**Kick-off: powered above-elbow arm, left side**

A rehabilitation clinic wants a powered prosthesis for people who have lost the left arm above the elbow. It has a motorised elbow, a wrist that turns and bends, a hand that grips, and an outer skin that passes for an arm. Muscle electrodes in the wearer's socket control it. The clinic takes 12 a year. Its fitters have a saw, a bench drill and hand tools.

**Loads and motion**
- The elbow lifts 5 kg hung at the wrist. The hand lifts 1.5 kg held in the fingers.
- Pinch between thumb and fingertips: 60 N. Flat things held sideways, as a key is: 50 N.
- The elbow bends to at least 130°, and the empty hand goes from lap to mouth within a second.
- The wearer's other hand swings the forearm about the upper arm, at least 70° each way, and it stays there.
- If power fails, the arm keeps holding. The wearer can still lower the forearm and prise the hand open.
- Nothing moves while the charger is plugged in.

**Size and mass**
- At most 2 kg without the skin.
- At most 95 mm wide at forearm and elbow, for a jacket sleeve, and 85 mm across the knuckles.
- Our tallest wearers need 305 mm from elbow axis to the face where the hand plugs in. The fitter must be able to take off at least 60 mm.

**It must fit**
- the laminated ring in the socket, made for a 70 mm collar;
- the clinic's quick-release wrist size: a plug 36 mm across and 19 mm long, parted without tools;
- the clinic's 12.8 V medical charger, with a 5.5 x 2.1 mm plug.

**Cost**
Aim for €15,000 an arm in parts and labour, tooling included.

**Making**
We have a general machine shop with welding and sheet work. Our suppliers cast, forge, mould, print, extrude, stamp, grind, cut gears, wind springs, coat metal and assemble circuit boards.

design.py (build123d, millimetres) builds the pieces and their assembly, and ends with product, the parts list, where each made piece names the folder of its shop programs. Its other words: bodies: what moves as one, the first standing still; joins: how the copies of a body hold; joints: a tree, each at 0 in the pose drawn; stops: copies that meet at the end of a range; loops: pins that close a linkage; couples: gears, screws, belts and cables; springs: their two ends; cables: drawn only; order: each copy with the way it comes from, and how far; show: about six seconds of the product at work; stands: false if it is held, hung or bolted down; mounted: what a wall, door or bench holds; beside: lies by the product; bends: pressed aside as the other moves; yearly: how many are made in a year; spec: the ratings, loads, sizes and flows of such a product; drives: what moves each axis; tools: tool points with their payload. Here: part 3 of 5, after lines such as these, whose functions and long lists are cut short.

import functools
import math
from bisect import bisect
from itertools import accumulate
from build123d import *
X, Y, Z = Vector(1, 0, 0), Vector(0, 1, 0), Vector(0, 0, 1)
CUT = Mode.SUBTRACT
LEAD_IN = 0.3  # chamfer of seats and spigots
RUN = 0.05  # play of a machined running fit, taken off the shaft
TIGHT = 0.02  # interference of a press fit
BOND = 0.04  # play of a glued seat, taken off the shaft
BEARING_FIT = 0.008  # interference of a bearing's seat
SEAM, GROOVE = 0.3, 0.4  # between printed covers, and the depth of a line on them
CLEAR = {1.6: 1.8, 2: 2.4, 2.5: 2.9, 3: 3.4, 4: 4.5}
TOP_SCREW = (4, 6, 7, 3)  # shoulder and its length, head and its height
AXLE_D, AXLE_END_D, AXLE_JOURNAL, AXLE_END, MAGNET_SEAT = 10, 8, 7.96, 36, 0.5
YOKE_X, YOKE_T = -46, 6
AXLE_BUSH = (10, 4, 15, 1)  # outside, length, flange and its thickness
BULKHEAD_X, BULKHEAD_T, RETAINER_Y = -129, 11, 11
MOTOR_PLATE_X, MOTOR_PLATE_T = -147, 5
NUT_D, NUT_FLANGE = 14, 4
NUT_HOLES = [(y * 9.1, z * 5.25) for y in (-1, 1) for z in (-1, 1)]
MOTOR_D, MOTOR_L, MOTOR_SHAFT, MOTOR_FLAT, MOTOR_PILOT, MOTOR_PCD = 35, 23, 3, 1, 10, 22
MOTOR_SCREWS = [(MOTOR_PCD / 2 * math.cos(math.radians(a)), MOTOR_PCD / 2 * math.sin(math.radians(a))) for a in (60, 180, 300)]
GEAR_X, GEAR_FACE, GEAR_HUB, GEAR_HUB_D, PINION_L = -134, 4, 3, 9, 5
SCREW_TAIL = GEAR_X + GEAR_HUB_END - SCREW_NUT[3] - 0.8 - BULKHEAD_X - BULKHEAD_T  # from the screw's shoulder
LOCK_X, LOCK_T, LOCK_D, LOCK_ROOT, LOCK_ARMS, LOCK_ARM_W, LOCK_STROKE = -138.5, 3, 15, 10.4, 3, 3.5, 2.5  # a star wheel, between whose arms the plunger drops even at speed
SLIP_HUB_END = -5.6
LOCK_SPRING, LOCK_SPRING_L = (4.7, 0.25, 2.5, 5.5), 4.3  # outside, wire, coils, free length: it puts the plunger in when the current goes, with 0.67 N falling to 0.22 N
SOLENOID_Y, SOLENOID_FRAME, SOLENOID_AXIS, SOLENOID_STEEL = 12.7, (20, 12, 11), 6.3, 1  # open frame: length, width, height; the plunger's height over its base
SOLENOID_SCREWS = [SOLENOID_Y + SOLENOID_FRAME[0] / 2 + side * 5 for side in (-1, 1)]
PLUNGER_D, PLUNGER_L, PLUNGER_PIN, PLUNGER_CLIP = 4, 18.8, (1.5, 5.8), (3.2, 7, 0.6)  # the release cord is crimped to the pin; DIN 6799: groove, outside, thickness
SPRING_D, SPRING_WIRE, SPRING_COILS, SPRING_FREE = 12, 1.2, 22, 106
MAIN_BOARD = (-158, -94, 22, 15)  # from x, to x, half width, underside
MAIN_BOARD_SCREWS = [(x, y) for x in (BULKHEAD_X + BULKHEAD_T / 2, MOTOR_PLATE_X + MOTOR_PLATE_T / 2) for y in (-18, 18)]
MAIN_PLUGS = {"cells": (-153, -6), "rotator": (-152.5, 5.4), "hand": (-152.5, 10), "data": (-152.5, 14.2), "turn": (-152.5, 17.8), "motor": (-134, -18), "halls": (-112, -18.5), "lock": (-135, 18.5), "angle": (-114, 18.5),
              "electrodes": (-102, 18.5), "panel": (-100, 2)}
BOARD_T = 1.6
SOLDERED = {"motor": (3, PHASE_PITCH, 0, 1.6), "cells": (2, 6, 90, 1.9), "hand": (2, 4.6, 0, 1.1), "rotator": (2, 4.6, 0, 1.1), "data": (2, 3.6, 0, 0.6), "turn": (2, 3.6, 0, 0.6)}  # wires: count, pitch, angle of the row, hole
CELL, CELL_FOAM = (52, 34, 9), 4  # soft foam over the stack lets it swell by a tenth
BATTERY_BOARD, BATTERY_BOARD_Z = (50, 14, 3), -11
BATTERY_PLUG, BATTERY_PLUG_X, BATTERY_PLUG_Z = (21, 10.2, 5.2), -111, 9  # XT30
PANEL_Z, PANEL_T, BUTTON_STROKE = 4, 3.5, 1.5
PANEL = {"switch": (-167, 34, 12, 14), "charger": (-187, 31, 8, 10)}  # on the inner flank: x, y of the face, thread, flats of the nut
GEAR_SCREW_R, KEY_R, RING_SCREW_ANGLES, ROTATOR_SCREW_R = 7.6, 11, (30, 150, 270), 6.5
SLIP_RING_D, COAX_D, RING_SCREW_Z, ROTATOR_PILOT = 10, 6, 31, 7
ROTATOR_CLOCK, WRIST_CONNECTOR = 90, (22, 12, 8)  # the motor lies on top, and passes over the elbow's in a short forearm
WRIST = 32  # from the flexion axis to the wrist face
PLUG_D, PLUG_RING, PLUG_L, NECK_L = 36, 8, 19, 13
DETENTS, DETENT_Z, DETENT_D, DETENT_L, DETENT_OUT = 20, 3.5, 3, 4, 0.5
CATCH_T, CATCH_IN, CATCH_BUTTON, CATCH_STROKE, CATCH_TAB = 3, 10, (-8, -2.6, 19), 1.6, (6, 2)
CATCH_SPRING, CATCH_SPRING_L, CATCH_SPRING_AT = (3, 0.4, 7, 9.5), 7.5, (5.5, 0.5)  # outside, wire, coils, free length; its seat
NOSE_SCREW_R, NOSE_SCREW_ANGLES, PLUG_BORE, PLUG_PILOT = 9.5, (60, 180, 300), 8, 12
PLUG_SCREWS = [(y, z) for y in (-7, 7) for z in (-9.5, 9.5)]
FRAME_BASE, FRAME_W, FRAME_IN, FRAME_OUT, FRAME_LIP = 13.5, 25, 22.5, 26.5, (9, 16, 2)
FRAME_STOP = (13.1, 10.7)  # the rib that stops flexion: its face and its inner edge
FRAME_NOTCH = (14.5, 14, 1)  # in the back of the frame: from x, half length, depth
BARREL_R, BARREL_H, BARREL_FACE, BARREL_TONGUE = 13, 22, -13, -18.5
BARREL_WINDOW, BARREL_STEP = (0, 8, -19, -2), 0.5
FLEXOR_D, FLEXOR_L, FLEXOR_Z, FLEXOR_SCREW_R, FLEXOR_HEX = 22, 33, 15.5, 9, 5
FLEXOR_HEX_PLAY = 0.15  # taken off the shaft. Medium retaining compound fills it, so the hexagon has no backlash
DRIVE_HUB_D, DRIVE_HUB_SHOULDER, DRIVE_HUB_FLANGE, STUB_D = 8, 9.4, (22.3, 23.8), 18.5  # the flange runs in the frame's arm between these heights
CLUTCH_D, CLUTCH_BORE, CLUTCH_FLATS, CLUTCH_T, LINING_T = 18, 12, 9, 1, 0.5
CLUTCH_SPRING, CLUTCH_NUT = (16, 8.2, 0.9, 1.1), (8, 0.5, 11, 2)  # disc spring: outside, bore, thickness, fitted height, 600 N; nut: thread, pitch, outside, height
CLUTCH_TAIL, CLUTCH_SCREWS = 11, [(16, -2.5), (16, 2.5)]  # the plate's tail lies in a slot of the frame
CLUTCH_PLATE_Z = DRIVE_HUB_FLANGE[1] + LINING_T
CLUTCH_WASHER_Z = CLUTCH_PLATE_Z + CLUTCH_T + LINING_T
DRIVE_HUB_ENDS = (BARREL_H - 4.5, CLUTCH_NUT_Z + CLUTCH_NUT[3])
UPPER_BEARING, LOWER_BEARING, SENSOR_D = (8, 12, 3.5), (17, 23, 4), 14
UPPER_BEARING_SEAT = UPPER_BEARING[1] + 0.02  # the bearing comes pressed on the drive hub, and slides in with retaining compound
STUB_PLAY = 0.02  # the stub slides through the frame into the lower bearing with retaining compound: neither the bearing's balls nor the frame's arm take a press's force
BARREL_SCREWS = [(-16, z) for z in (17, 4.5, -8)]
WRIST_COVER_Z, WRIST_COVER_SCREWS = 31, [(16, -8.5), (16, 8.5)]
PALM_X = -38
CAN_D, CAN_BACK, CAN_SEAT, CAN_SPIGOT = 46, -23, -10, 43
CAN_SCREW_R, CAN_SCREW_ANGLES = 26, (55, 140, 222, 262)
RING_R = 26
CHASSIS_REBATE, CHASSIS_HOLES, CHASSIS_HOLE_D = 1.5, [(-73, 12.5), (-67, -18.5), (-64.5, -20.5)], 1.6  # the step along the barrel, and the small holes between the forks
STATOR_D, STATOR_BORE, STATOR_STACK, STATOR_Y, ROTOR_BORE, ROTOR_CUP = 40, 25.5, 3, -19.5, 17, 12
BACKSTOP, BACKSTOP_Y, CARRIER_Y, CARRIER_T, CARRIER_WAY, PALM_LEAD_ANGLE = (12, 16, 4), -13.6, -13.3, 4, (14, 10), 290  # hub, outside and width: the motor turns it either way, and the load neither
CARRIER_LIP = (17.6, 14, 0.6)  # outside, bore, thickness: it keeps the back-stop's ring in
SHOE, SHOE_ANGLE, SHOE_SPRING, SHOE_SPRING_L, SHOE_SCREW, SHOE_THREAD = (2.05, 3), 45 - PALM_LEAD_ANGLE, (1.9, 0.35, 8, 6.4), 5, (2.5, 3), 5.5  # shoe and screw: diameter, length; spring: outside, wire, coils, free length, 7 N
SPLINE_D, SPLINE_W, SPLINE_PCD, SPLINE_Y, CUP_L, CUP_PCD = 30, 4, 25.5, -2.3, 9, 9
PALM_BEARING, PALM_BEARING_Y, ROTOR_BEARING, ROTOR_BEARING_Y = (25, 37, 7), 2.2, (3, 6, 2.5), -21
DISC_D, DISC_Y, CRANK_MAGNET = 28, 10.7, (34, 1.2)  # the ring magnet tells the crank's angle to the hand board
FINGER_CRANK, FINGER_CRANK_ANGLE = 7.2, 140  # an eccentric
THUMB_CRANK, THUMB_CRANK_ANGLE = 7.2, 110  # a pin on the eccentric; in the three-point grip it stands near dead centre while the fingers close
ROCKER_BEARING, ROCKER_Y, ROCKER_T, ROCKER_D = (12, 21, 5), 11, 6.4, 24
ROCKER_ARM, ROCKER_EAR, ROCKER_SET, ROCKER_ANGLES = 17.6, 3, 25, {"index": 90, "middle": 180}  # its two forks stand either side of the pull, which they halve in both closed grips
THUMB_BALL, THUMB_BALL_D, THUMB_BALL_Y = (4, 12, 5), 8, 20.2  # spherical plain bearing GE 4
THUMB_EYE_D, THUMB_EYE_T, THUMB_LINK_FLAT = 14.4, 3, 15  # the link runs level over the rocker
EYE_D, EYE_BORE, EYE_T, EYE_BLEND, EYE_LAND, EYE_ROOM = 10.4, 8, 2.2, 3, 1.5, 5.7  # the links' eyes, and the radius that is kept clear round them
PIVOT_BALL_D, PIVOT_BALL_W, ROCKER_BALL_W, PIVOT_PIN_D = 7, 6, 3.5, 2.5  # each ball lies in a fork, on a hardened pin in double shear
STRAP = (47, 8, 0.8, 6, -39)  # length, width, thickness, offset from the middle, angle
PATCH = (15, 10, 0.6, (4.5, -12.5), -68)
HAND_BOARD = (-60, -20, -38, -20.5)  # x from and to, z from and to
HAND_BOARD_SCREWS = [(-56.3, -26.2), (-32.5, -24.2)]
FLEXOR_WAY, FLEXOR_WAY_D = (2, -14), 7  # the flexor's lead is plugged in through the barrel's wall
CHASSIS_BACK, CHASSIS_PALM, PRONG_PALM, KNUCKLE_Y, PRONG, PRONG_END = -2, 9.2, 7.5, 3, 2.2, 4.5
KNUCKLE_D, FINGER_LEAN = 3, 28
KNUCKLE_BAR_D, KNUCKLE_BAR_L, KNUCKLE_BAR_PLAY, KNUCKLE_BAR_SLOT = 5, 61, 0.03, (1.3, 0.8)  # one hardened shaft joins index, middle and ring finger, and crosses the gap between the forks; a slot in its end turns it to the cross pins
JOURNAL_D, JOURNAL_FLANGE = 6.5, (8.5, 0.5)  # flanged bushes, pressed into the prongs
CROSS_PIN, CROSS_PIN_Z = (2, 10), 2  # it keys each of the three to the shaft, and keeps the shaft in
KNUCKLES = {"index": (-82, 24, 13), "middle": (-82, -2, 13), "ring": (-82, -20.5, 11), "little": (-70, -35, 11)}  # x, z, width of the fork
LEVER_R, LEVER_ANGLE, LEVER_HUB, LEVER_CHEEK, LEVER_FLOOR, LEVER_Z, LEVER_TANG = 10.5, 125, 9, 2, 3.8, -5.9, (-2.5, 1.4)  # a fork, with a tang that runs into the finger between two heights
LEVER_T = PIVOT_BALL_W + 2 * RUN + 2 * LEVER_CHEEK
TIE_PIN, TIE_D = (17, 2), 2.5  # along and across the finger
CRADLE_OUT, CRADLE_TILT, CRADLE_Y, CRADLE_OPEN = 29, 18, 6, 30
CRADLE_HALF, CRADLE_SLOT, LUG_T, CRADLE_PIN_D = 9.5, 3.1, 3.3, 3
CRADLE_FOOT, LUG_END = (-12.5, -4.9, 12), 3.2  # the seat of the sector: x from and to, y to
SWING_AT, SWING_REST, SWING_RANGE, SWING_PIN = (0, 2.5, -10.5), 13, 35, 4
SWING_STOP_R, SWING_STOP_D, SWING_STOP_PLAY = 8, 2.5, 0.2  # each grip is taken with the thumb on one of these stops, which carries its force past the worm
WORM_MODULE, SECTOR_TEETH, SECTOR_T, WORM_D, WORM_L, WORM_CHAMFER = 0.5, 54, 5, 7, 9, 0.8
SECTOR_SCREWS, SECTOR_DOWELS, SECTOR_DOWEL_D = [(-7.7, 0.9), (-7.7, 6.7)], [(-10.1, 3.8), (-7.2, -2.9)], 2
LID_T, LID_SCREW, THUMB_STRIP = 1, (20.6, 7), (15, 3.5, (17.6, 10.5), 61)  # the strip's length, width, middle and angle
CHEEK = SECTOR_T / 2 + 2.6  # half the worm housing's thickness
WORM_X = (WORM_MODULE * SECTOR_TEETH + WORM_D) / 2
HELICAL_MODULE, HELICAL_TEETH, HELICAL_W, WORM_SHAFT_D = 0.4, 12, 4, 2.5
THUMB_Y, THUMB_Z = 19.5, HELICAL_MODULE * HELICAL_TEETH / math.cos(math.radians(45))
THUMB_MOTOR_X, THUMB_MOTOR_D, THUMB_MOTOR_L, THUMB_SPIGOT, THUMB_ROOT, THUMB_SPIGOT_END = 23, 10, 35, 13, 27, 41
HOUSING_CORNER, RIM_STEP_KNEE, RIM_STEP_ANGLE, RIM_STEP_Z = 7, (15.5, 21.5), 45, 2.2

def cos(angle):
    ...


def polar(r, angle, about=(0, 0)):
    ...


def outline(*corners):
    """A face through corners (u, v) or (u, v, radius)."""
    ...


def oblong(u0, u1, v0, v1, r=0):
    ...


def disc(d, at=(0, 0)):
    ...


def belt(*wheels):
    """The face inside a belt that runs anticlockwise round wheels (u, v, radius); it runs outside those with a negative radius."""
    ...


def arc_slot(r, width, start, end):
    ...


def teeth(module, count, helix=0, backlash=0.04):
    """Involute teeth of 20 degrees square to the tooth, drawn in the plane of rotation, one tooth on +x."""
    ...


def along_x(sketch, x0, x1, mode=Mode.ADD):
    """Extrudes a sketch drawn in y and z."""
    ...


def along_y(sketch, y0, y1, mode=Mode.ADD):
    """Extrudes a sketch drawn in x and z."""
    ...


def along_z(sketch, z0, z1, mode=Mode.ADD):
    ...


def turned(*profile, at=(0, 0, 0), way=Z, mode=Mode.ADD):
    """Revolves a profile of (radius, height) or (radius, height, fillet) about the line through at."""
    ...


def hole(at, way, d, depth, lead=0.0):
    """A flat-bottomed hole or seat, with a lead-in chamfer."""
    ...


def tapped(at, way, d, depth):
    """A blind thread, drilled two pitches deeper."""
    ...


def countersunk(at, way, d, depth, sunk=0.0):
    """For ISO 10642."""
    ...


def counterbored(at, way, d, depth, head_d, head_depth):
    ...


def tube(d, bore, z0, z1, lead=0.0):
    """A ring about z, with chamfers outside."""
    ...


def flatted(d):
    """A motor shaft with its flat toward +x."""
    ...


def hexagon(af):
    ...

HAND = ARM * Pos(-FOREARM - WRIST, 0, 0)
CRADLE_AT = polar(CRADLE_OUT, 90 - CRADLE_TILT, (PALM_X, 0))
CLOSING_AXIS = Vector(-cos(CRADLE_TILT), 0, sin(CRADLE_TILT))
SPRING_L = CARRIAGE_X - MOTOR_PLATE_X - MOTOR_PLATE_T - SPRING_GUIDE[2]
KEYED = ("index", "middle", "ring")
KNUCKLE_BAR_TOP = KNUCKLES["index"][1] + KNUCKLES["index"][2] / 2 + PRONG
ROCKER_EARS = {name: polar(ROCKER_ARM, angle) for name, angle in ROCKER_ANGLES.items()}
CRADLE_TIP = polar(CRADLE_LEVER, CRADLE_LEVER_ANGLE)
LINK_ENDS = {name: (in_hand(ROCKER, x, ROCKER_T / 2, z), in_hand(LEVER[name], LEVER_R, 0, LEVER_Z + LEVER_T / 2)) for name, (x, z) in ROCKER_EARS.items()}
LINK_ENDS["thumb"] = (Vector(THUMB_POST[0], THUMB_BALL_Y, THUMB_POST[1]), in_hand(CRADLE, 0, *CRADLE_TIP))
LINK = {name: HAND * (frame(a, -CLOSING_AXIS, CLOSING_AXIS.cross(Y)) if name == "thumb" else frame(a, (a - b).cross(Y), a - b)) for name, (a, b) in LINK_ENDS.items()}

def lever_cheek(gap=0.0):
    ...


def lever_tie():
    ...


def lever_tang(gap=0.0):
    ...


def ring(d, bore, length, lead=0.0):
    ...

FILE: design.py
def make_plug_nose():
    length = PLUG_L - PLUG_RING - 0.2
    with BuildPart() as nose:
        turned((0, 0), (PLUG_D / 2 - 0.1, 0), (PLUG_D / 2 - 0.1, length, 4), (0, length))
        hole((0, 0, length), -Z, PLUG_BORE, length, LEAD_IN)
        hole((KEY_R, 0, length), -Z, 3.1, length, LEAD_IN)  # for the socket's driving pin
        hole((KEY_R, 0, 0), Z, *CATCH_TAB)  # the stops of the catch
        for angle in NOSE_SCREW_ANGLES:
            counterbored((*polar(NOSE_SCREW_R, angle), length), -Z, 2.5, length, 5, length - 6)
    return nose.part


def make_wrist_frame():
    half, back = FRAME_W / 2, WRIST - NECK_L
    with BuildPart() as fork:
        along_z(belt((0, 0, half), (back, -half, 0), (back, half, 0)), -FRAME_OUT, FRAME_OUT)
        along_y(oblong(-20, FRAME_BASE, -FRAME_IN, FRAME_IN), -half, half, CUT)
        along_y(oblong(FRAME_LIP[0], FRAME_BASE, -FRAME_LIP[1], FRAME_LIP[1]), -half, -half + FRAME_LIP[2])  # guards the barrel on the back of the wrist, and stops it
        along_y(oblong(FRAME_STOP[0], FRAME_BASE, -FRAME_LIP[1], FRAME_LIP[1]), FRAME_STOP[1], half)
        along_x(oblong(-half - 6, FRAME_NOTCH[2] - half, -FRAME_NOTCH[1], FRAME_NOTCH[1], 3.1), FRAME_NOTCH[0], back, CUT)
        for side in (-1, 1):
            hole((0, 0, side * FRAME_OUT), -Z * side, STUB_D, FRAME_OUT, LEAD_IN)
        along_z(oblong(0, back, -CLUTCH_TAIL / 2, CLUTCH_TAIL / 2), CLUTCH_PLATE_Z, FRAME_OUT, CUT)  # for the clutch plate
        hole((back, 0, 0), -X, PLUG_PILOT, back - FRAME_BASE)
        for x, y in CLUTCH_SCREWS:
            tapped((x, y, CLUTCH_PLATE_Z), -Z, 2, 5.8)
        for y, z in PLUG_SCREWS:
            countersunk((FRAME_BASE - 1, y, z), X, 3, back - FRAME_BASE + 1, sunk=1)
        for x, y in WRIST_COVER_SCREWS:
            for side in (-1, 1):
                tapped((x, y, side * FRAME_OUT), -Z * side, 2, 4.6)
    return fork.part

def make_wrist_barrel():
    with BuildPart() as barrel:
        along_z(belt((0, 0, BARREL_R), (BARREL_TONGUE, BARREL_R, 0), (BARREL_TONGUE, CHASSIS_PALM, 0), (BARREL_FACE, CHASSIS_PALM, 0), (BARREL_FACE, -12.5, 0), (-11.3, -11.7, 0.8), (-7.6, -14, -2.9)), -BARREL_H, BARREL_H)
        along_z(arc_slot(BARREL_R + 2.4, 6, -105, 65), BARREL_STEP, BARREL_H, CUT)
        hole((0, 0, -BARREL_H), Z, FLEXOR_D + 0.1, BARREL_H + FLEXOR_Z)
        hole((0, 0, -BARREL_H), Z, LOWER_BEARING[1] - BEARING_FIT, LOWER_BEARING[2], LEAD_IN)
        hole((0, 0, BARREL_H), -Z, UPPER_BEARING_SEAT, UPPER_BEARING[2], LEAD_IN)
        hole((0, 0, BARREL_H), -Z, UPPER_BEARING[1] - 1.4, BARREL_H)
        along_y(oblong(*BARREL_WINDOW, 1.6), -BARREL_R - 1, -6, CUT)
        for angle in (60, 180, 300):
            counterbored((*polar(FLEXOR_SCREW_R, angle), BARREL_H), -Z, 2, BARREL_H, 4.2, BARREL_H - FLEXOR_Z - 2.5)
        for x, z in BARREL_SCREWS:
            hole((x, BARREL_R, z), -Y, CLEAR[2.5], BARREL_R - CHASSIS_PALM)
        hole((BARREL_FACE, *FLEXOR_WAY), X, FLEXOR_WAY_D, 5)  # for the plug of the motor's lead
    return barrel.part


def clutch_key(play=0.0):
    return disc(CLUTCH_BORE - RUN + 2 * play) & oblong(-CLUTCH_FLATS / 2 - play, CLUTCH_FLATS / 2 + play, -CLUTCH_D, CLUTCH_D)


def make_drive_hub():
    r, flange, journal, stud = (DRIVE_HUB_D + BEARING_FIT) / 2, (STUB_D - RUN) / 2, (CLUTCH_BORE - RUN) / 2, CLUTCH_NUT[0] / 2
    (low, top), (under, face), step = DRIVE_HUB_ENDS, DRIVE_HUB_FLANGE, CLUTCH_WASHER_Z + CLUTCH_T - 0.2
    with BuildPart() as hub:
        turned((0, low), (r - LEAD_IN, low), (r, low + LEAD_IN), (r, BARREL_H), (DRIVE_HUB_SHOULDER / 2, BARREL_H), (DRIVE_HUB_SHOULDER / 2, under), (flange, under), (flange, face), (journal, face), (journal, step),
               (stud, step), (stud, top - 0.2), (stud - 0.2, top), (0, top))
        for side in (-1, 1):
            along_z(oblong(side * CLUTCH_FLATS / 2, side * CLUTCH_D, -CLUTCH_D, CLUTCH_D), CLUTCH_WASHER_Z - 0.3, step, CUT)
        along_z(hexagon(FLEXOR_HEX), low, top, CUT)
    return hub.part


def make_clutch_plate():
    half = (CLUTCH_TAIL - 0.2) / 2
    with BuildPart() as plate:
        along_z(disc(CLUTCH_D) + oblong(0, WRIST - NECK_L - SEAM, -half, half, 1), 0, CLUTCH_T)
        hole((0, 0, 0), Z, CLUTCH_BORE + 0.3, CLUTCH_T)
        for x, y in CLUTCH_SCREWS:
            hole((x, y, 0), Z, CLEAR[2], CLUTCH_T)
    return plate.part


def make_clutch_washer():
    with BuildPart() as washer:
        along_z(disc(CLUTCH_D) - clutch_key(0.1), 0, CLUTCH_T)
    return washer.part


def make_wrist_stub():
    r, big, step = (LOWER_BEARING[0] - STUB_PLAY) / 2, (STUB_D - STUB_PLAY) / 2, FRAME_OUT - BARREL_H
    with BuildPart() as stub:
        turned((SENSOR_D / 2 + 0.05, 0), (big, 0), (big, step - LEAD_IN), (big - LEAD_IN, step), (r, step), (r, step + LOWER_BEARING[2] - LEAD_IN), (r - LEAD_IN, step + LOWER_BEARING[2]), (SENSOR_D / 2 + 0.05, step + LOWER_BEARING[2]))
    return stub.part


# Palm

def by_cradle(along, out):
    """A point in the palm's plane, measured from the thumb's closing axis."""
    return polar(out, 90 - CRADLE_TILT, polar(along, 180 - CRADLE_TILT, CRADLE_AT))


def fork_slot(name, bottom):
    _, z, width = KNUCKLES[name]
    return oblong(-100, bottom, z - width / 2, z + width / 2, 3)


def make_palm_chassis():
    centre, tip, lug = (PALM_X, 0), KNUCKLES["index"][0] - PRONG_END, CRADLE_HALF + 0.2
    top, low = KNUCKLES["index"][1] + KNUCKLES["index"][2] / 2 + PRONG, KNUCKLES["little"][1] - KNUCKLES["little"][2] / 2 - PRONG
    short, face = KNUCKLES["little"][0] - PRONG_END, (PALM_X, CAN_SEAT, 0)
    plan = outline((BARREL_FACE, -BARREL_H), (BARREL_FACE, BARREL_H - 3), (*by_cradle(-lug - LUG_T, -3.3), 1.6), by_cradle(-lug - LUG_T, LUG_END), by_cradle(-lug, LUG_END), (*by_cradle(-lug, -8), 2), (*by_cradle(lug, -8), 2), by_cradle(lug, LUG_END),
                   by_cradle(lug + LUG_T, LUG_END), (*by_cradle(lug + LUG_T, -7.5), 2), (-53, 24, 4), (-62, top, 8), (tip, top), (tip, -35), (short, -35), (short, low), (-62, low, 10), (-32, -29, 10), (-20, -BARREL_H, 3))
    with BuildPart() as chassis:
        along_y(plan, CHASSIS_BACK, CHASSIS_PALM)
        along_y(disc(2 * RING_R, centre) & oblong(-70, BARREL_FACE, -30, 30), CAN_SEAT, CHASSIS_BACK)
        along_y(oblong(-24, BARREL_FACE, -BARREL_H, BARREL_H - 4), CAN_SEAT, CHASSIS_BACK)
        for angle in CAN_SCREW_ANGLES:
            along_y(belt((*polar(CAN_SCREW_R, angle, centre), 3.2), (*polar(RING_R - 1, angle + 16, centre), 0), (*polar(RING_R - 1, angle - 16, centre), 0)), CAN_SEAT, CHASSIS_BACK)
        for name, bottom in (("index", -66), ("middle", -66), ("ring", -72.5), ("little", -59)):
            along_y(fork_slot(name, bottom), CHASSIS_BACK, CHASSIS_PALM, CUT)
        along_y(oblong(-100, -78, 6.7, 15.3, 2), CHASSIS_BACK, CHASSIS_PALM, CUT)
        along_y(oblong(-100, -65, 6.7, 15.3, 2), CHASSIS_BACK, 1, CUT)
        (x0, z0), (x1, z1), edge, boss = *HAND_BOARD_SCREWS, HAND_BOARD[3] + 0.2, 2.2
        along_y(outline((-100, 50), (-100, -50), (-19, -50), (-19, edge), (x1 + boss, edge, 1.6), (x1 + boss, z1 - boss, 2.1), (x1 - boss, z1 - boss, 2.1), (x1 - boss, edge, 1.6), (x0 + boss, edge, 1.6), (x0 + boss, z0 - boss, 2.1),
                        (-59, z0 - boss, 2.1), (-59, 50)), PRONG_PALM, CHASSIS_PALM, CUT)  # it leaves two bosses for the board
        along_y(outline(by_cradle(-14, -1.2), by_cradle(14, -1.2), by_cradle(14, 5), by_cradle(-14, 5)), CHASSIS_BACK, CRADLE_Y - 3.3, CUT)
        along_y(outline(by_cradle(-4, -14), by_cradle(4, -14), by_cradle(4, 0), by_cradle(-4, 0)), CHASSIS_PALM - 1, CHASSIS_PALM, CUT)  # under the thumb's link
        for x, z in HAND_BOARD_SCREWS:
            tapped((x, CHASSIS_PALM, z), -Y, 2, 4.4)
        hole(face, Y, CAN_SPIGOT, SPLINE_Y - SPLINE_W - CAN_SEAT, LEAD_IN)
        hole(face, Y, SPLINE_D + 0.02, SPLINE_Y - CAN_SEAT)
        hole(face, Y, 22, 30)
        hole((PALM_X, CHASSIS_PALM, 0), -Y, PALM_BEARING[1] - BEARING_FIT, CHASSIS_PALM - PALM_BEARING_Y, LEAD_IN)
        hole((PALM_X, CHASSIS_PALM, 0), -Y, PALM_BEARING[1] - 3.6, CHASSIS_PALM - PALM_BEARING_Y + 0.3)
        for angle in range(0, 360, 60):
            x, z = polar(SPLINE_PCD / 2, angle, centre)
            hole((x, SPLINE_Y, z), Y, 2, PALM_BEARING_Y - SPLINE_Y)
        for angle in CAN_SCREW_ANGLES:
            x, z = polar(CAN_SCREW_R, angle, centre)
            tapped((x, CAN_SEAT, z), Y, 2, 5.2)
        for x, z in BARREL_SCREWS:
            tapped((x, CHASSIS_PALM, z), -Y, 2.5, 7)
        along_y(outline((0, -30), (0, FLEXOR_WAY[1] + 2), (-19.5, FLEXOR_WAY[1] + 2, 2.6), (-23.5, -18, 2.6), (-23.5, -30)), FLEXOR_WAY[0] - 3, CHASSIS_PALM, CUT)  # open way for the flexor's lead
        along_y(oblong(-40.5, -37, 19, 30, 1.6), CAN_SEAT, CHASSIS_BACK, CUT)  # for the thumb's leads
        along_y(oblong(BARREL_FACE - CHASSIS_REBATE, 0, -30, 30), CAN_SEAT, CAN_SEAT + CHASSIS_REBATE, CUT)
        for x, z in CHASSIS_HOLES:
            hole((x, CHASSIS_BACK, z), Y, CHASSIS_HOLE_D, CHASSIS_PALM - CHASSIS_BACK)
        along_y(oblong(-32.5, -26, -30, -17, 1.6), CAN_SEAT, CHASSIS_BACK, CUT)  # they leave here with the motor's, and are laid in before the can goes on
        hole((KNUCKLES["index"][0], KNUCKLE_Y, top), -Z, JOURNAL_D, top + 32)
        hole((KNUCKLES["little"][0], KNUCKLE_Y, low), Z, KNUCKLE_D - TIGHT, 18.5)
        x, z = by_cradle(lug + LUG_T, 0)
        hole((x, CRADLE_Y, z), -CLOSING_AXIS, CRADLE_PIN_D - TIGHT, 2 * (lug + LUG_T))
    return chassis.part


def make_motor_can():
    r, floor, boss = CAN_D / 2, CAN_BACK + 1.2, ROTOR_BEARING_Y + 2 * ROTOR_BEARING[2]
    with BuildPart() as can:
        turned((0, CAN_BACK), (r - 0.5, CAN_BACK), (r, CAN_BACK + 0.5), (r, CAN_SEAT), ((CAN_SPIGOT - RUN) / 2, CAN_SEAT), ((CAN_SPIGOT - RUN) / 2, CAN_SEAT + 1), ((STATOR_D + BOND) / 2, CAN_SEAT + 1), ((STATOR_D + BOND) / 2, STATOR_Y),
               (STATOR_D / 2 - 1, STATOR_Y), (STATOR_D / 2 - 1, floor), (4.5, floor), (4.5, boss), (0, boss), way=Y)
        hole((0, boss, 0), -Y, ROTOR_BEARING[1] + 0.02, 2 * ROTOR_BEARING[2], 0.2)  # the bearings come on their shaft, and are glued in
        hole((0, boss, 0), -Y, ROTOR_BEARING[1] - 1, 2 * ROTOR_BEARING[2] + 0.6)
        for angle in CAN_SCREW_ANGLES:
            x, z = polar(CAN_SCREW_R, angle)
            along_y(belt((x, z, 2.8), (*polar(r - 1, angle + 9), 0), (*polar(r - 1, angle - 9), 0)), CAN_SEAT - 1.5, CAN_SEAT)
            hole((x, CAN_SEAT, z), -Y, CLEAR[2], 1.5)
    return can.part


def make_strap():
    length, width, thickness, offset, _ = STRAP
    with BuildPart() as strap:
        along_z(oblong(-length / 2, length / 2, offset - width / 2, offset + width / 2) & disc(CAN_D + 1), 0, thickness)
    return strap.part


def make_sensor_patch():
    with BuildPart() as patch:
        along_z(oblong(-PATCH[0] / 2, PATCH[0] / 2, -PATCH[1] / 2, PATCH[1] / 2, 0.8), 0, PATCH[2])
    return patch.part


def make_rotor_hub():
    r, low, web, end = (ROTOR_BORE - BOND) / 2, STATOR_Y - 1, ROTOR_BEARING_Y + 2 * ROTOR_BEARING[2] + 0.2, BACKSTOP_Y - 0.2
    with BuildPart() as hub:
        turned((ROTOR_CUP / 2, low), (r - LEAD_IN, low), (r, low + LEAD_IN), (r, low + STATOR_STACK + 2), (r + 0.8, low + STATOR_STACK + 2), (r + 0.8, end), ((ROTOR_BEARING[0] - TIGHT) / 2, end), ((ROTOR_BEARING[0] - TIGHT) / 2, web), (ROTOR_CUP / 2, web))
    return hub.part


def make_backstop_carrier():
    seat = BACKSTOP_Y + BACKSTOP[2] + RUN - CARRIER_Y
    with BuildPart() as carrier:
        tube(STATOR_D, BACKSTOP[1] + RUN, 0, CARRIER_T, LEAD_IN)
        tube(*CARRIER_LIP[:2], seat, seat + CARRIER_LIP[2])
        mouth, inward = (*polar(STATOR_D / 2, SHOE_ANGLE), CARRIER_T / 2), (*polar(-1, SHOE_ANGLE), 0)
        hole(mouth, inward, SHOE[0], STATOR_D / 2)
        hole(mouth, inward, SHOE_SCREW[0], SHOE_THREAD)
        with PolarLocations(CARRIER_WAY[0], 4, start_angle=-PALM_LEAD_ANGLE):
            Hole(CARRIER_WAY[1] / 2)  # the motor's plugs pass here
    return carrier.part


def make_slip_shoe():
    return ring(SHOE[0] - 2 * RUN, 0, SHOE[1])


def make_shoe_spring():
    return ring(SHOE_SPRING[0], SHOE_SPRING[0] - 2 * SHOE_SPRING[1], SHOE_SPRING_L)


def make_crank_disc():
    r, boss, flange = (PALM_BEARING[0] + BEARING_FIT) / 2, SPLINE_Y + CUP_L, PALM_BEARING_Y + PALM_BEARING[2]
    eccentric, post, seat = polar(FINGER_CRANK, FINGER_CRANK_ANGLE), polar(THUMB_CRANK, THUMB_CRANK_ANGLE), THUMB_BALL_Y - THUMB_BALL[2] / 2
    with BuildPart() as crank:
        turned((0, boss - 1.5), (2.49, boss - 1.5), (2.49, boss), (6.25, boss), (6.25, boss + 0.5), (10.7, boss + 0.5), (10.7, PALM_BEARING_Y), (r - LEAD_IN, PALM_BEARING_Y), (r, PALM_BEARING_Y + LEAD_IN), (r, flange),
               (DISC_D / 2, flange), (DISC_D / 2, DISC_Y), (0, DISC_Y), way=Y)
        along_y(disc(ROCKER_BEARING[0] + 1.4, eccentric), DISC_Y, ROCKER_Y)
        along_y(disc(ROCKER_BEARING[0] + BEARING_FIT, eccentric), ROCKER_Y, ROCKER_Y + ROCKER_BEARING[2])
        along_y(disc(THUMB_BALL[0] + 0.5, post), ROCKER_Y + ROCKER_BEARING[2], seat)
        along_y(disc(THUMB_BALL[0] + TIGHT, post), seat, seat + THUMB_BALL[2])
        for k in range(6):
            x, z = polar(CUP_PCD / 2, FINGER_CRANK_ANGLE + 30 + 60 * k)
            tapped((x, boss, z), Y, 2, 4.1)
    return crank.part


def make_rocker():
    low, high = (ROCKER_T / 2 + side * (ROCKER_BALL_W / 2 + RUN) for side in (-1, 1))
    with BuildPart() as rocker:
        along_y(belt((0, 0, ROCKER_D / 2), *[(*ear, ROCKER_EAR) for ear in ROCKER_EARS.values()]), 0, ROCKER_T)
        along_y(outline((-20, -9), (-20, -20), (20, -20), (20, 20), (9, 20), (9, 9), (-9, -9)), ROCKER_BEARING[2], ROCKER_T, CUT)  # the thumb link passes over this side
        hole((0, 0, 0), Y, ROCKER_BEARING[1] - TIGHT, ROCKER_T, LEAD_IN)
        for name, (x, z) in ROCKER_EARS.items():
            along_y(Rot(0, 0, ROCKER_ANGLES[name]) * oblong(ROCKER_ARM - EYE_ROOM, 25, -20, 20), low, high, CUT)
            hole((x, ROCKER_T, z), -Y, PIVOT_PIN_D - TIGHT, ROCKER_T)
    return rocker.part


def link_end(name):
    return (LINK[name].inverse() * HAND * Pos(LINK_ENDS[name][1])).position


def link_view(eye, other, d=EYE_D, other_d=EYE_D, half=EYE_T / 2, level=EYE_D / 2 + 1, neck=2.6):
    """The thumb link seen along the axis of one eye: the other eye shows edge-on, and the link runs level with it for a length."""
    way_u = math.copysign(1, other[0] - eye[0])
    knee = (other[0] - way_u * level, other[1])
    slant = math.degrees(math.atan2(knee[1] - eye[1], knee[0] - eye[0]))
    waist = (*polar(d - 1, slant, eye), neck)
    land = oblong(*sorted((eye[0], eye[0] - way_u * d / 2)), eye[1] - EYE_LAND, eye[1] + EYE_LAND)  # where the tab is cut off
    return land + belt((*eye, d / 2), waist) + belt(waist, (*knee, half)) + belt((*knee, half), (other[0] + way_u * (other_d / 2 + 2), other[1], half))


def link_eye(name):
    """Outside, bore and thickness of a link's eye at the crank."""
    return (THUMB_EYE_D, THUMB_BALL[1], THUMB_EYE_T) if name == "thumb" else (EYE_D, EYE_BORE, EYE_T)


def link_bores(name):
    _, bore, thickness = link_eye(name)
    hole((0, -thickness, 0), Y, bore, 2 * thickness)
    hole(link_end(name) - Z * EYE_T, Z, EYE_BORE, 2 * EYE_T)


def finger_link(name):
    length, r, half = link_end(name).length, EYE_D / 2, EYE_T / 2
    blend = -math.sqrt((r + EYE_BLEND) ** 2 - (half + EYE_BLEND) ** 2) - 0.1
    view = belt((0, 0, r), (blend, half + EYE_BLEND, -EYE_BLEND), (-length - EYE_D, half, 0), (-length - EYE_D, -half, 0), (blend, -half - EYE_BLEND, -EYE_BLEND))
    view += oblong(0, r, -EYE_LAND, EYE_LAND)  # where the tab is cut off
    with BuildPart() as bar:
        along_y(view, -EYE_D, EYE_D)
        along_z(Pos(-length, 0) * Rot(0, 0, 180) * view, -EYE_D, EYE_D, Mode.INTERSECT)
        link_bores(name)
    return bar.part


def make_index_link():
    return finger_link("index")


def make_middle_link():
    return finger_link("middle")


def make_thumb_link():
    end = link_end("thumb")
    with BuildPart() as bar:
        along_y(link_view((0, 0), (end.X, end.Z), d=THUMB_EYE_D), -30, 30)
        along_z(link_view((end.X, end.Y), (0, 0), other_d=THUMB_EYE_D, half=THUMB_EYE_T / 2, level=THUMB_LINK_FLAT, neck=2.2), -30, 30, Mode.INTERSECT)
        link_bores("thumb")
    return bar.part


def make_finger_lever():
    top = LEVER_Z + LEVER_T
    with BuildPart() as lever:
        along_z(lever_cheek(), LEVER_Z, top)
        along_z(lever_tang(), *LEVER_TANG)
        for deep, side in ((LEVER_FLOOR, EYE_ROOM - 1.5), (LEVER_FLOOR + 2.6, EYE_ROOM + 0.2)):  # the fork's slot, in two steps round the link's eye
            along_x(oblong(-10, side, LEVER_Z + LEVER_CHEEK, top - LEVER_CHEEK, 1.6), deep, 20, CUT)
        hole((0, 0, top), -Z, KNUCKLE_BAR_D, LEVER_T, LEAD_IN)
        hole((LEVER_R, 0, top), -Z, PIVOT_PIN_D - TIGHT, LEVER_T)
        hole((*lever_tie(), top), -Z, TIE_D - TIGHT, LEVER_T)
        hole((0, -10, CROSS_PIN_Z), Y, CROSS_PIN[0] - TIGHT, 20)
    return lever.part


def make_knuckle_journal():
    """Its flange seats on z = 0."""
    (flange, thickness), r, bore = JOURNAL_FLANGE, (JOURNAL_D + TIGHT) / 2, KNUCKLE_BAR_D / 2
    with BuildPart() as journal:
        turned((bore, -thickness), (flange / 2, -thickness), (flange / 2, 0), (r, 0), (r, PRONG - 0.2), (r - 0.2, PRONG), (bore, PRONG))
    return journal.part


def make_knuckle_bar():
    (width, depth), low = KNUCKLE_BAR_SLOT, KNUCKLE_BAR_TOP - KNUCKLE_BAR_L
    with BuildPart() as bar:
        tube(KNUCKLE_BAR_D - KNUCKLE_BAR_PLAY, 0, low, KNUCKLE_BAR_TOP, 0.5)
        along_z(oblong(-width / 2, width / 2, -5, 5), KNUCKLE_BAR_TOP - depth, KNUCKLE_BAR_TOP, CUT)
        for name in KEYED:
            hole((0, -5, KNUCKLES[name][1] + CROSS_PIN_Z), Y, CROSS_PIN[0] + RUN, 10)
    return bar.part


# Thumb

def make_thumb_cradle():
    seat, (heel, toe, out), clear = SWING_AT[2] + SECTOR_T / 2, CRADLE_FOOT, math.hypot(LUG_END, LUG_END) + SEAM
    foot = outline((0.8, seat), (out, seat), (out, -1), polar(3.3, 10, CRADLE_TIP), CRADLE_TIP, (0.8, 0))
    with BuildPart() as cradle:
        along_x(belt((0, 0, 3.2), (0.5, -2.9, 2), (*CRADLE_TIP, 3.3)), -CRADLE_HALF, CRADLE_HALF)
        along_x(foot + oblong(-2.5, 1, seat, 0), -CRADLE_HALF, toe)
        along_x((foot & oblong(0, out, seat, -1)) - disc(2 * clear), heel, -CRADLE_HALF)  # the heel passes outside the palm's lug
        along_x(oblong(2.3, 20, -10, 10) + oblong(-10, 5, 0, 10), -CRADLE_SLOT, CRADLE_SLOT, CUT)  # room for the link
        hole((-CRADLE_HALF, 0, 0), X, CRADLE_PIN_D + RUN, 2 * CRADLE_HALF)
        hole((-CRADLE_HALF, *CRADLE_TIP), X, PIVOT_PIN_D - TIGHT, 2 * CRADLE_HALF)
        for x, y in SECTOR_SCREWS:
            tapped((x, y + SWING_AT[1], seat), Z, 3, 5.8)
        for (x, y), depth in zip(SECTOR_DOWELS, (-1 - seat, 4)):
            hole((x, y + SWING_AT[1], seat), Z, SECTOR_DOWEL_D + 0.02, depth)
    return cradle.part


def helical(module, count, helix, width):
    """Right-handed teeth about z, with one tooth on +x at mid-width."""
    twist = math.degrees(width * math.tan(math.radians(helix)) * 2 * cos(helix) / (module * count))
    return Solid.extrude_linear_with_rotation(Pos(0, 0, -width / 2) * Rot(0, 0, -twist / 2) * teeth(module, count, helix), (0, 0, 0), (0, 0, width), twist)


WORM_LEAD = math.pi * WORM_MODULE
WORM_HELIX = math.degrees(math.atan(WORM_MODULE / WORM_D))


def sector_outline():
    """The toothed wedge, and a tail that lies inside the root circle, where the hob passes it."""
    start, end, root = -2.5 * 360 / SECTOR_TEETH, 11.5 * 360 / SECTOR_TEETH, WORM_MODULE * (SECTOR_TEETH / 2 - 1.6)
    tail = disc(2 * root) & outline(polar(root, start), (14, 14), (-14, 14), (-14, -5.2), (-2, -5.2, 3))
    return tail + outline((0, 0), polar(24, start), polar(24, (start + end) / 2), polar(24, end))


def swing_slot():
    """Its ends are the stops of the swing."""
    spare = math.degrees(SWING_STOP_PLAY / SWING_STOP_R)
    return arc_slot(SWING_STOP_R, SWING_STOP_D + 2 * SWING_STOP_PLAY, SWING_REST + spare, SWING_REST + SWING_RANGE - spare)


def make_thumb_sector():
    with BuildPart() as sector:
        add(helical(WORM_MODULE, SECTOR_TEETH, WORM_HELIX, SECTOR_T))
        along_z(sector_outline() - swing_slot(), -SECTOR_T, SECTOR_T, Mode.INTERSECT)
        hole((0, 0, -SECTOR_T), Z, SWING_PIN + RUN, 2 * SECTOR_T)
        for x, y in SECTOR_DOWELS:
            hole((x, y, -SECTOR_T), Z, SECTOR_DOWEL_D - TIGHT, 2 * SECTOR_T)
        for x, y in SECTOR_SCREWS:
            hole((x, y, -SECTOR_T), Z, 3.2, 2 * SECTOR_T)
    return sector.part


def make_thumb_worm():
    tip, root, flank = WORM_D / 2 + WORM_MODULE + 0.2, WORM_D / 2 - 1.25 * WORM_MODULE, math.tan(math.radians(20))
    half = lambda r: WORM_LEAD / 4 + (r - WORM_D / 2) * flank
    groove = Solid.sweep(Plane.XZ * outline((root, -half(root)), (tip, -half(tip)), (tip, half(tip)), (root, half(root))), Wire([Edge.make_helix(WORM_LEAD, WORM_LEAD, WORM_D / 2)]), is_frenet=True)
    with BuildPart() as worm:
        tube(WORM_D + 2 * WORM_MODULE, WORM_SHAFT_D - TIGHT, -WORM_L / 2, WORM_L / 2, WORM_CHAMFER)
        for k in range(-4, 4):
            add(Pos(0, 0, k * WORM_LEAD) * groove, mode=CUT)
    return worm.part


def make_helical_gear():
    with BuildPart() as gear:
        add(helical(HELICAL_MODULE, HELICAL_TEETH, 45, HELICAL_W))
        Hole((WORM_SHAFT_D - TIGHT) / 2)
    return gear.part


def make_thumb_pinion():
    """It slips over the flat of the motor's shaft, so that no pressing force goes through the gearbox."""
    with BuildPart() as gear:
        add(helical(HELICAL_MODULE, HELICAL_TEETH, 45, HELICAL_W))
        along_z(flatted(MOTOR_SHAFT), -HELICAL_W, HELICAL_W, CUT)
    return gear.part


def make_worm_housing():
    cheek, gap, room, half = CHEEK, SECTOR_T / 2 + RUN, 4.4, THUMB_SPIGOT / 2
    near, far = THUMB_Y - half - 0.5, THUMB_Y + half + 0.5
    with BuildPart() as housing:
        along_z(belt((0, 0, 4.5), (WORM_X - 2, -5.5, 2.5), (THUMB_MOTOR_X - 2, -6, 2), (THUMB_MOTOR_X, THUMB_Y, 0), (WORM_X - half, THUMB_Y, 0), (WORM_X - half - 2.1, 10, -2.1)), -cheek, cheek)
        along_z(outline((WORM_X - half, near, 1.5), (THUMB_MOTOR_X, near), (THUMB_MOTOR_X, far), (WORM_X - half, far, HOUSING_CORNER)), -cheek, THUMB_Z + half + 0.5)
        along_x(disc(THUMB_SPIGOT, (THUMB_Y, THUMB_Z)), THUMB_MOTOR_X, THUMB_SPIGOT_END)
        along_x(oblong(-15, 12.4, -gap, gap, 2.05), -10, WORM_X - 2.6, CUT)  # for the sector, whose faces take the thumb's tilt
        along_z(oblong(WORM_X - room, WORM_X + room, -WORM_L / 2 - 0.1, WORM_L / 2 + 0.1, 1.6), -cheek, cheek, CUT)
        along_z(oblong(WORM_X - room, WORM_X + room, THUMB_Y - room, THUMB_Y + room, 2.1), -cheek, 20, CUT)
        along_z(oblong(0, WORM_X, 0, far + 1), THUMB_Z + room, 20, CUT)  # room for the index link
        along_z(outline((0, RIM_STEP_KNEE[1]), RIM_STEP_KNEE, polar(10, RIM_STEP_ANGLE, RIM_STEP_KNEE), (0, far + 1)), RIM_STEP_Z, 20, CUT)  # room for the forearm's rim
        hole((THUMB_SPIGOT_END, THUMB_Y, THUMB_Z), -X, THUMB_MOTOR_D + 0.05, THUMB_SPIGOT_END - THUMB_MOTOR_X, LEAD_IN)
        hole((THUMB_MOTOR_X, THUMB_Y, THUMB_Z), -X, 8.2, 3)
        hole((WORM_X, -10, 0), Y, WORM_SHAFT_D + RUN, 40)
        hole((0, 0, -cheek), Z, SWING_PIN - TIGHT, 2 * cheek)
        hole((SWING_STOP_R, 0, -cheek), Z, SWING_STOP_D - TIGHT, 2 * cheek)
        tapped((*LID_SCREW, -cheek), Z, 2, 4)
    return housing.part


def make_gear_lid():
    with BuildPart() as lid:
        along_z(oblong(WORM_X - 5.5, THUMB_MOTOR_X - 0.1, -5.7, THUMB_Y + 6, 3.5), 0, LID_T)
        hole((*LID_SCREW, 0), Z, CLEAR[2], LID_T)
    return lid.part


def make_thumb_strip():
    length, width, *_ = THUMB_STRIP
    with BuildPart() as strip:
        along_z(oblong(-length / 2, length / 2, -width / 2, width / 2), 0, STRAP[2])
    return strip.part


# Boards

def make_main_board():
    x0, x1, half, _ = MAIN_BOARD
    with BuildPart() as board:
        along_z(oblong(0, x1 - x0, -half, half, 2), 0, BOARD_T)
        with Locations(*[(x - x0, y) for x, y in MAIN_BOARD_SCREWS]):
            Hole(2.7 / 2)
        for name, (count, pitch, angle, d) in SOLDERED.items():
            with Locations(Pos(MAIN_PLUGS[name][0] - x0, MAIN_PLUGS[name][1]) * Rot(0, 0, angle)), GridLocations(pitch, 0, count, 1):
                Hole(d / 2)
    return board.part


def make_hand_board():
    """Seen from the palm's side: its y is the hand's -z."""
    x0, x1, z0, z1 = HAND_BOARD
    with BuildPart() as board:
        along_z(oblong(0, x1 - x0, 0, z1 - z0, 1.5), 0, BOARD_T)
        with Locations(*[(x - x0, z1 - z) for x, z in HAND_BOARD_SCREWS]):
            Hole(2.2 / 2)
    return board.part


# Bought parts

HEADS = {"ISO4762": {1.6: (3, 1.6), 2: (3.8, 2), 2.5: (4.5, 2.5), 3: (5.5, 3)}, "ISO7380": {2.5: (4.7, 1.4), 3: (5.7, 1.65)}, "ISO7045": {2: (4, 1.6)}, "TAPPING": {2.9: (5.5, 2.4)}}
KEYS = {2: 1.3, 2.5: 1.5, 3: 2, 4: 2}


@functools.cache
def screw(name):
    """By its standard name; the face that bears on the work lies on z = 0."""
    kind, size = name.split()
    d, length = map(float, size.lstrip("M").split("x"))
    tip = [(0, -length), (0.1 * d, -length), (d / 2, 0.8 * d - length)] if kind == "TAPPING" else [(0, -length), (0.38 * d, -length), (d / 2, 0.12 * d - length)]
    head, high = HEADS.get(kind, {}).get(d, (0, 0))
    with BuildPart() as piece:
        if kind == "ISO10642":
            turned(*tip, (d / 2, -0.62 * d), (1.12 * d, 0), (0, 0))
        elif kind == "ISO4026":
            turned(*tip, (d / 2, 0), (0, 0))
        elif kind == "ISO4762":
            turned(*tip, (d / 2, 0), (head / 2, 0), (head / 2, 0.9 * high), (head / 2 - 0.1 * high, high), (0, high))
        else:
            turned(*tip, (d / 2, 0), (head / 2, 0), (head / 2, 0.3 * high), (0.4 * head, 0.7 * high), (0.24 * head, high), (0, high))
        if kind in ("ISO7045", "TAPPING"):
            along_z(oblong(-0.45 * d, 0.45 * d, -0.25, 0.25) + oblong(-0.25, 0.25, -0.45 * d, 0.45 * d), 0.4 * high, high, CUT)
        else:
            along_z(hexagon(0.5 * d if kind == "ISO4026" else KEYS[d]), high - 0.4 * d, high, CUT)
    return piece.part


def pin(d, length):
    return ring(d, 0, length, min(0.1 * d, 0.3))


def inner_ring(size):
    d, outside, width = size
    return ring(d + 0.32 * (outside - d), d, width)

def outer_ring(size):
    """With its balls and shields."""
    d, outside, width = size
    shield, lip, r = d / 2 + 0.16 * (outside - d) + 0.05, outside / 2 - 0.16 * (outside - d), outside / 2
    with BuildPart() as piece:
        turned((shield, 0.3), (lip, 0.3), (lip, 0), (r, 0), (r, width), (lip, width), (lip, width - 0.3), (shield, width - 0.3))
    return piece.part


def make_ball_screw():
    """z runs toward the elbow from the shoulder at the fixed bearing."""
    thread, tail = YOKE_X - BULKHEAD_X - BULKHEAD_T, SCREW_TAIL
    with BuildPart() as spindle:
        turned((0, tail), (2.6, tail), (3, tail + 0.4), (3, 0), (4, 0), (4, thread - 1.5), (2.6, thread), (2, thread), (2, thread + 3.5), (1.7, thread + 3.8), (0, thread + 3.8))
    return spindle.part


def thin_nut(size):
    d, _, flats, high = size
    with BuildPart() as nut:
        along_z(hexagon(flats), 0, high)
        turned((d / 2, 0), (flats / 2, 0), (flats / 2 + 1, 0.8), (flats / 2 + 1, high - 0.8), (flats / 2, high), (d / 2, high), mode=Mode.INTERSECT)
    return nut.part


def make_clutch_nut():
    d, _, outside, high = CLUTCH_NUT
    with BuildPart() as nut:
        tube(outside, d, 0, high, 0.2)
        along_z(oblong(-outside, outside, -0.6, 0.6), high - 0.8, high, CUT)
    return nut.part


def e_clip(groove, outside, thickness):
    jaw, mouth = 0.4175 * groove, 0.31 * outside
    with BuildPart() as clip:
        along_z(disc(outside) - disc(groove) - outline((0, -jaw), (0.4 * groove, -jaw), (outside / 1.8, -mouth), (outside / 1.8, mouth), (0.4 * groove, jaw), (0, jaw)), 0, thickness)
    return clip.part


def disc_spring(d, bore, thickness, height):
    """As fitted: its rim stands on z = 0."""
    with BuildPart() as spring:
        turned((d / 2, 0), (d / 2, thickness), (bore / 2, height), (bore / 2, height - thickness))
    return spring.part


def make_top_plate_screw():
    """Its shoulder seats on z = 0."""
    d, length, head, high = TOP_SCREW
    with BuildPart() as piece:
        turned((0, -7), (1.2, -7), (1.5, -6.7), (1.5, -1.5), (1.1, -1.1), (1.1, 0), (d / 2 - 0.015, 0), (d / 2 - 0.015, length), (head / 2, length), (head / 2, length + high - 0.3), (head / 2 - 0.3, length + high), (0, length + high))
        along_z(hexagon(2.5), length + high - 2, length + high, CUT)
    return piece.part


def make_axle_bush():
    d, length, flange, thickness = AXLE_BUSH
    with BuildPart() as bush:
        tube(d + TIGHT, AXLE_END_D, 0, length, LEAD_IN)
        tube(flange, AXLE_END_D, 0, thickness)
    return bush.part


def make_battery_plug():
    """Plug and socket, mated, along x."""
    length, width, thickness = BATTERY_PLUG
    with BuildPart() as pair:
        along_x(outline((0, -width / 2, 0.5), (0, width / 2, 2.2), (-thickness, width / 2, 2.2), (-thickness, -width / 2, 0.5)), 0, length)
    return pair.part


def make_backstop_hub():
    """Input, rollers and output as one"""
    with BuildPart() as hub:
        along_z(disc(BACKSTOP[0] - RUN), 0, BACKSTOP[2])
        tube(ROTOR_BEARING[0], 0, 1, SPLINE_Y - 0.3 - BACKSTOP_Y, LEAD_IN)
        hole((0, 0, 0), Z, ROTOR_BEARING[0] - TIGHT, 3)
    return hub.part


def make_flexor_motor():
    with BuildPart() as motor:
        add(gear_motor(FLEXOR_D, 19, FLEXOR_L, 6, threads=FLEXOR_THREADS))
        hole((-FLEXOR_D / 2, FLEXOR_WAY[0], FLEXOR_WAY[1] - FLEXOR_Z), X, 5.5, 4)  # its socket
    return motor.part


def make_thumb_motor_shaft():
    with BuildPart() as shaft:
        along_z(disc(MOTOR_SHAFT), -5.9, THUMB_MOTOR_X - WORM_X - HELICAL_W / 2)
        along_z(flatted(MOTOR_SHAFT - BOND), THUMB_MOTOR_X - WORM_X - HELICAL_W / 2, THUMB_MOTOR_X - WORM_X + HELICAL_W / 2)
    return shaft.part


def make_ball_nut():
    with BuildPart() as nut:
        along_z(disc(27) & oblong(-14, 14, -9, 9), -NUT_FLANGE, 0)
        tube(NUT_D, 0, 0, 12, 0.3)
        Hole(4.1)
        with Locations(*NUT_HOLES):
            Hole(CLEAR[3] / 2)
    return nut.part


def make_elbow_stator():
    r = MOTOR_D / 2
    with BuildPart() as stator:
        turned((1.55, 2), ((MOTOR_PILOT - TIGHT) / 2, 2), ((MOTOR_PILOT - TIGHT) / 2, 0), (r - 2, 0), (r - 1, -1), (r - 1, -5), (5, -5), (5, -6), (r - 3.5, -6), (r - 3.5, -8), (r - 2.8, -8), (r - 2.8, -17), (r - 3.5, -17), (r - 3.5, -19), (1.55, -19))
        with PolarLocations(r - 3, 12):
            with Locations((0, 0, -12.5)):
                Box(8, 1.2, 13, mode=CUT)
        for x, y in MOTOR_SCREWS:
            hole((x, y, 0), -Z, 3, 4)
    return stator.part


def make_elbow_rotor():
    r, flat, end = MOTOR_D / 2, LOCK_X + SLIP_HUB_END - MOTOR_PLATE_X, GEAR_X + GEAR_FACE + 0.5 - MOTOR_PLATE_X
    with BuildPart() as rotor:
        along_z(Rot(0, 0, 90) * flatted(MOTOR_SHAFT - BOND), flat, end)
        turned((0, flat), (MOTOR_SHAFT / 2, flat), (MOTOR_SHAFT / 2, -20.5), (r - 2.5, -20.5), (r - 2.5, -5.6), (r, -5.6), (r, -MOTOR_L + 2), (r - 2, -MOTOR_L), (0, -MOTOR_L))
        with PolarLocations(9.5, 6):
            with Locations((0, 0, -MOTOR_L)):
                Cylinder(3, 6, mode=CUT)
    return rotor.part


def make_solenoid():
    """z runs from its front along the plunger, and its base lies toward -x."""
    (length, width, height), base, steel = SOLENOID_FRAME, -SOLENOID_AXIS, SOLENOID_STEEL
    with BuildPart() as case:
        along_y(oblong(base, base + height, 0, length) - oblong(base + steel, height, steel, length - steel), -width / 2, width / 2)
        along_z(disc(2 * (base + height) - 0.8), steel, length - steel)
        hole((0, 0, 0), Z, PLUNGER_D + 0.1, 0.7 * length)
        hole((0, 0, 0), Z, PLUNGER_PIN[0] + 0.2, length)
        for y in SOLENOID_SCREWS:
            hole((base, 0, y - SOLENOID_Y), X, 2, steel)
    return case.part


def make_lock_plunger():
    """Engaged, at its own stop."""
    tip = LOCK_ROOT / 2 + 0.2 - SOLENOID_Y
    with BuildPart() as plunger:
        tube(PLUNGER_D, 0, tip, tip + PLUNGER_L, 0.3)
        along_z(disc(PLUNGER_PIN[0]), tip + PLUNGER_L, tip + PLUNGER_L + PLUNGER_PIN[1])
        along_z(disc(PLUNGER_D + 1) - disc(PLUNGER_CLIP[0]), -LOCK_SPRING_L - PLUNGER_CLIP[2], -LOCK_SPRING_L + 0.05, CUT)
    return plunger.part


def make_lock_spring():
    return ring(LOCK_SPRING[0], LOCK_SPRING[0] - 2 * LOCK_SPRING[1], LOCK_SPRING_L)


def make_catch_spring():
    return ring(CATCH_SPRING[0], CATCH_SPRING[0] - 2 * CATCH_SPRING[1], CATCH_SPRING_L)


def make_balancer_spring():
    return ring(SPRING_D, SPRING_D - 2 * SPRING_WIRE, SPRING_L)


def make_cell():
    with BuildPart() as cell:
        along_y(oblong(0, CELL[1], 0, CELL[2], 2), -CELL[0] / 2, CELL[0] / 2)
    return cell.part


def make_cell_foam():
    """As fitted."""
    with BuildPart() as foam:
        along_z(oblong(-15, 15, -24, 24), 0, CELL_FOAM)
    return foam.part


def make_battery_board():
    length, width, thickness = BATTERY_BOARD
    with BuildPart() as board:
        along_x(oblong(-length / 2, length / 2, -width / 2, width / 2, 1), 0, 1.2)
        along_x(oblong(4 - length / 2, length / 2 - 4, 1 - width / 2, width / 2 - 1), 1.2, thickness)
    return board.part


def make_wrist_connector():
    """Plug and socket, mated, along y."""
    length, width, thickness = WRIST_CONNECTOR
    with BuildPart() as pair:
        along_y(oblong(-width / 2, width / 2, 0, thickness, 0.8), -length / 2, length / 2)
    return pair.part


def panel_nut(d, flats):
    with BuildPart() as nut:
        along_z(hexagon(flats) - disc(d), 0, 2)
    return nut.part


def make_power_switch():
    """Its bezel seats on z = 0."""
    r = PANEL["switch"][2] / 2
    with BuildPart() as switch:
        turned((0, -17), (r - 1, -17), (r - 1, -11), (r, -11), (r, 0), (r + 1, 0), (r + 1, 0.8), (r, 1.5), (4.05, 1.5), (4.05, -3 - BUTTON_STROKE), (0, -3 - BUTTON_STROKE))
    return switch.part


def make_charging_socket():
    """Its flange seats on z = 0."""
    r = PANEL["charger"][2] / 2
    with BuildPart() as socket:
        turned((0, -13), (r - 0.6, -13), (r - 0.6, -8), (r, -8), (r, 0), (r + 1, 0), (r + 1, 1.5), (2.8, 1.5), (2.8, -8), (1, -8), (1, -0.5), (0, -0.5))
    return socket.part


def make_dust_cap():
    with BuildPart() as cap:
        turned((0, 2), (5.5, 2), (5.5, 0), (2.82, 0), (2.82, -3), (1.6, -3), (1.6, 0), (0, 0))
    return cap.part


def make_angle_sensor():
    with BuildPart() as sensor:
        along_z(disc(SENSOR_D), 0, 0.8)
        along_z(oblong(-2, 2, -2, 2), 0.8, 1.7)
    return sensor.part


def gear_motor(d, gearbox, length, shaft, boss=(0, 0), threads=()):
    """Gearbox and motor, behind z = 0."""
    with BuildPart() as case:
        turned((0, 0), (d / 2, 0), (d / 2, -gearbox), (d / 2 - 0.2, -gearbox), (d / 2 - 0.2, -length + 0.6), (d / 2 - 0.8, -length), (0, -length))
        if boss[0]:
            along_z(disc(boss[0] - TIGHT), 0, boss[1])
        hole((0, 0, boss[1]), -Z, shaft + 0.06, boss[1] + 6)
        for x, y in threads:
            hole((x, y, 0), -Z, 2, 4.5)
    return case.part


ROTATOR_THREADS = [(0, -ROTATOR_SCREW_R), (0, ROTATOR_SCREW_R)]
FLEXOR_THREADS = [polar(FLEXOR_SCREW_R, angle) for angle in (60, 180, 300)]


def make_rotator_shaft():
    with BuildPart() as shaft:
        along_z(disc(MOTOR_SHAFT), -5.9, 5.7)
        along_z(flatted(MOTOR_SHAFT - BOND), 5.7, 9.7)
    return shaft.part


def make_flexor_shaft():
    with BuildPart() as shaft:
        along_z(disc(6), -5.9, 1.5)
        along_z(hexagon(FLEXOR_HEX - FLEXOR_HEX_PLAY), 1.5, BARREL_H - FLEXOR_Z - 0.1)
    return shaft.part


def make_slip_ring():
    with BuildPart() as case:
        tube(SLIP_RING_D - BOND, 0, 0, 18, 0.3)
        hole((0, 0, 0), Z, COAX_D + 0.02, 12)
    return case.part


def make_coaxial_socket():
    with BuildPart() as socket:
        tube(PLUG_BORE + 0.1, 0, 0, 9, 0.3)
        hole((0, 0, 9), -Z, COAX_D, 6.5, LEAD_IN)
    return socket.part


def make_detent():
    """The ball stands out above z = 0."""
    with BuildPart() as detent:
        along_z(disc(DETENT_D), -DETENT_L - 0.1, -0.1)
        with Locations((0, 0, DETENT_OUT - 1)):
            Sphere(1)
    return detent.part


def make_palm_stator():
    with BuildPart() as stator:
        tube(STATOR_D, STATOR_BORE, 0, STATOR_STACK)
        tube(STATOR_D - 3, STATOR_BORE + 2.6, -2.2, STATOR_STACK + 2.2, 0.6)
        with PolarLocations(STATOR_BORE / 2, 12):
            Box(8, 1.2, 20, mode=CUT)
        along_z((disc(STATOR_D - 3) - disc(STATOR_BORE + 1)) & oblong(0, 30, -30, 30), STATOR_STACK + 2.2, STATOR_STACK + 3)  # Hall sensor board
    return stator.part


def make_palm_rotor():
    with BuildPart() as rotor:
        tube(STATOR_BORE - 0.8, ROTOR_BORE, -1, STATOR_STACK + 1)
        with PolarLocations(STATOR_BORE / 2, 14):
            Box(4.5, 0.5, 20, mode=CUT)
    return rotor.part


def make_circular_spline():
    with BuildPart() as spline:
        tube(SPLINE_D, 20.36, -SPLINE_W, 0, 0.3)
        for angle in range(0, 360, 60):
            counterbored((*polar(SPLINE_PCD / 2, angle), -SPLINE_W), Z, 2, SPLINE_W, 4, 1)
    return spline.part
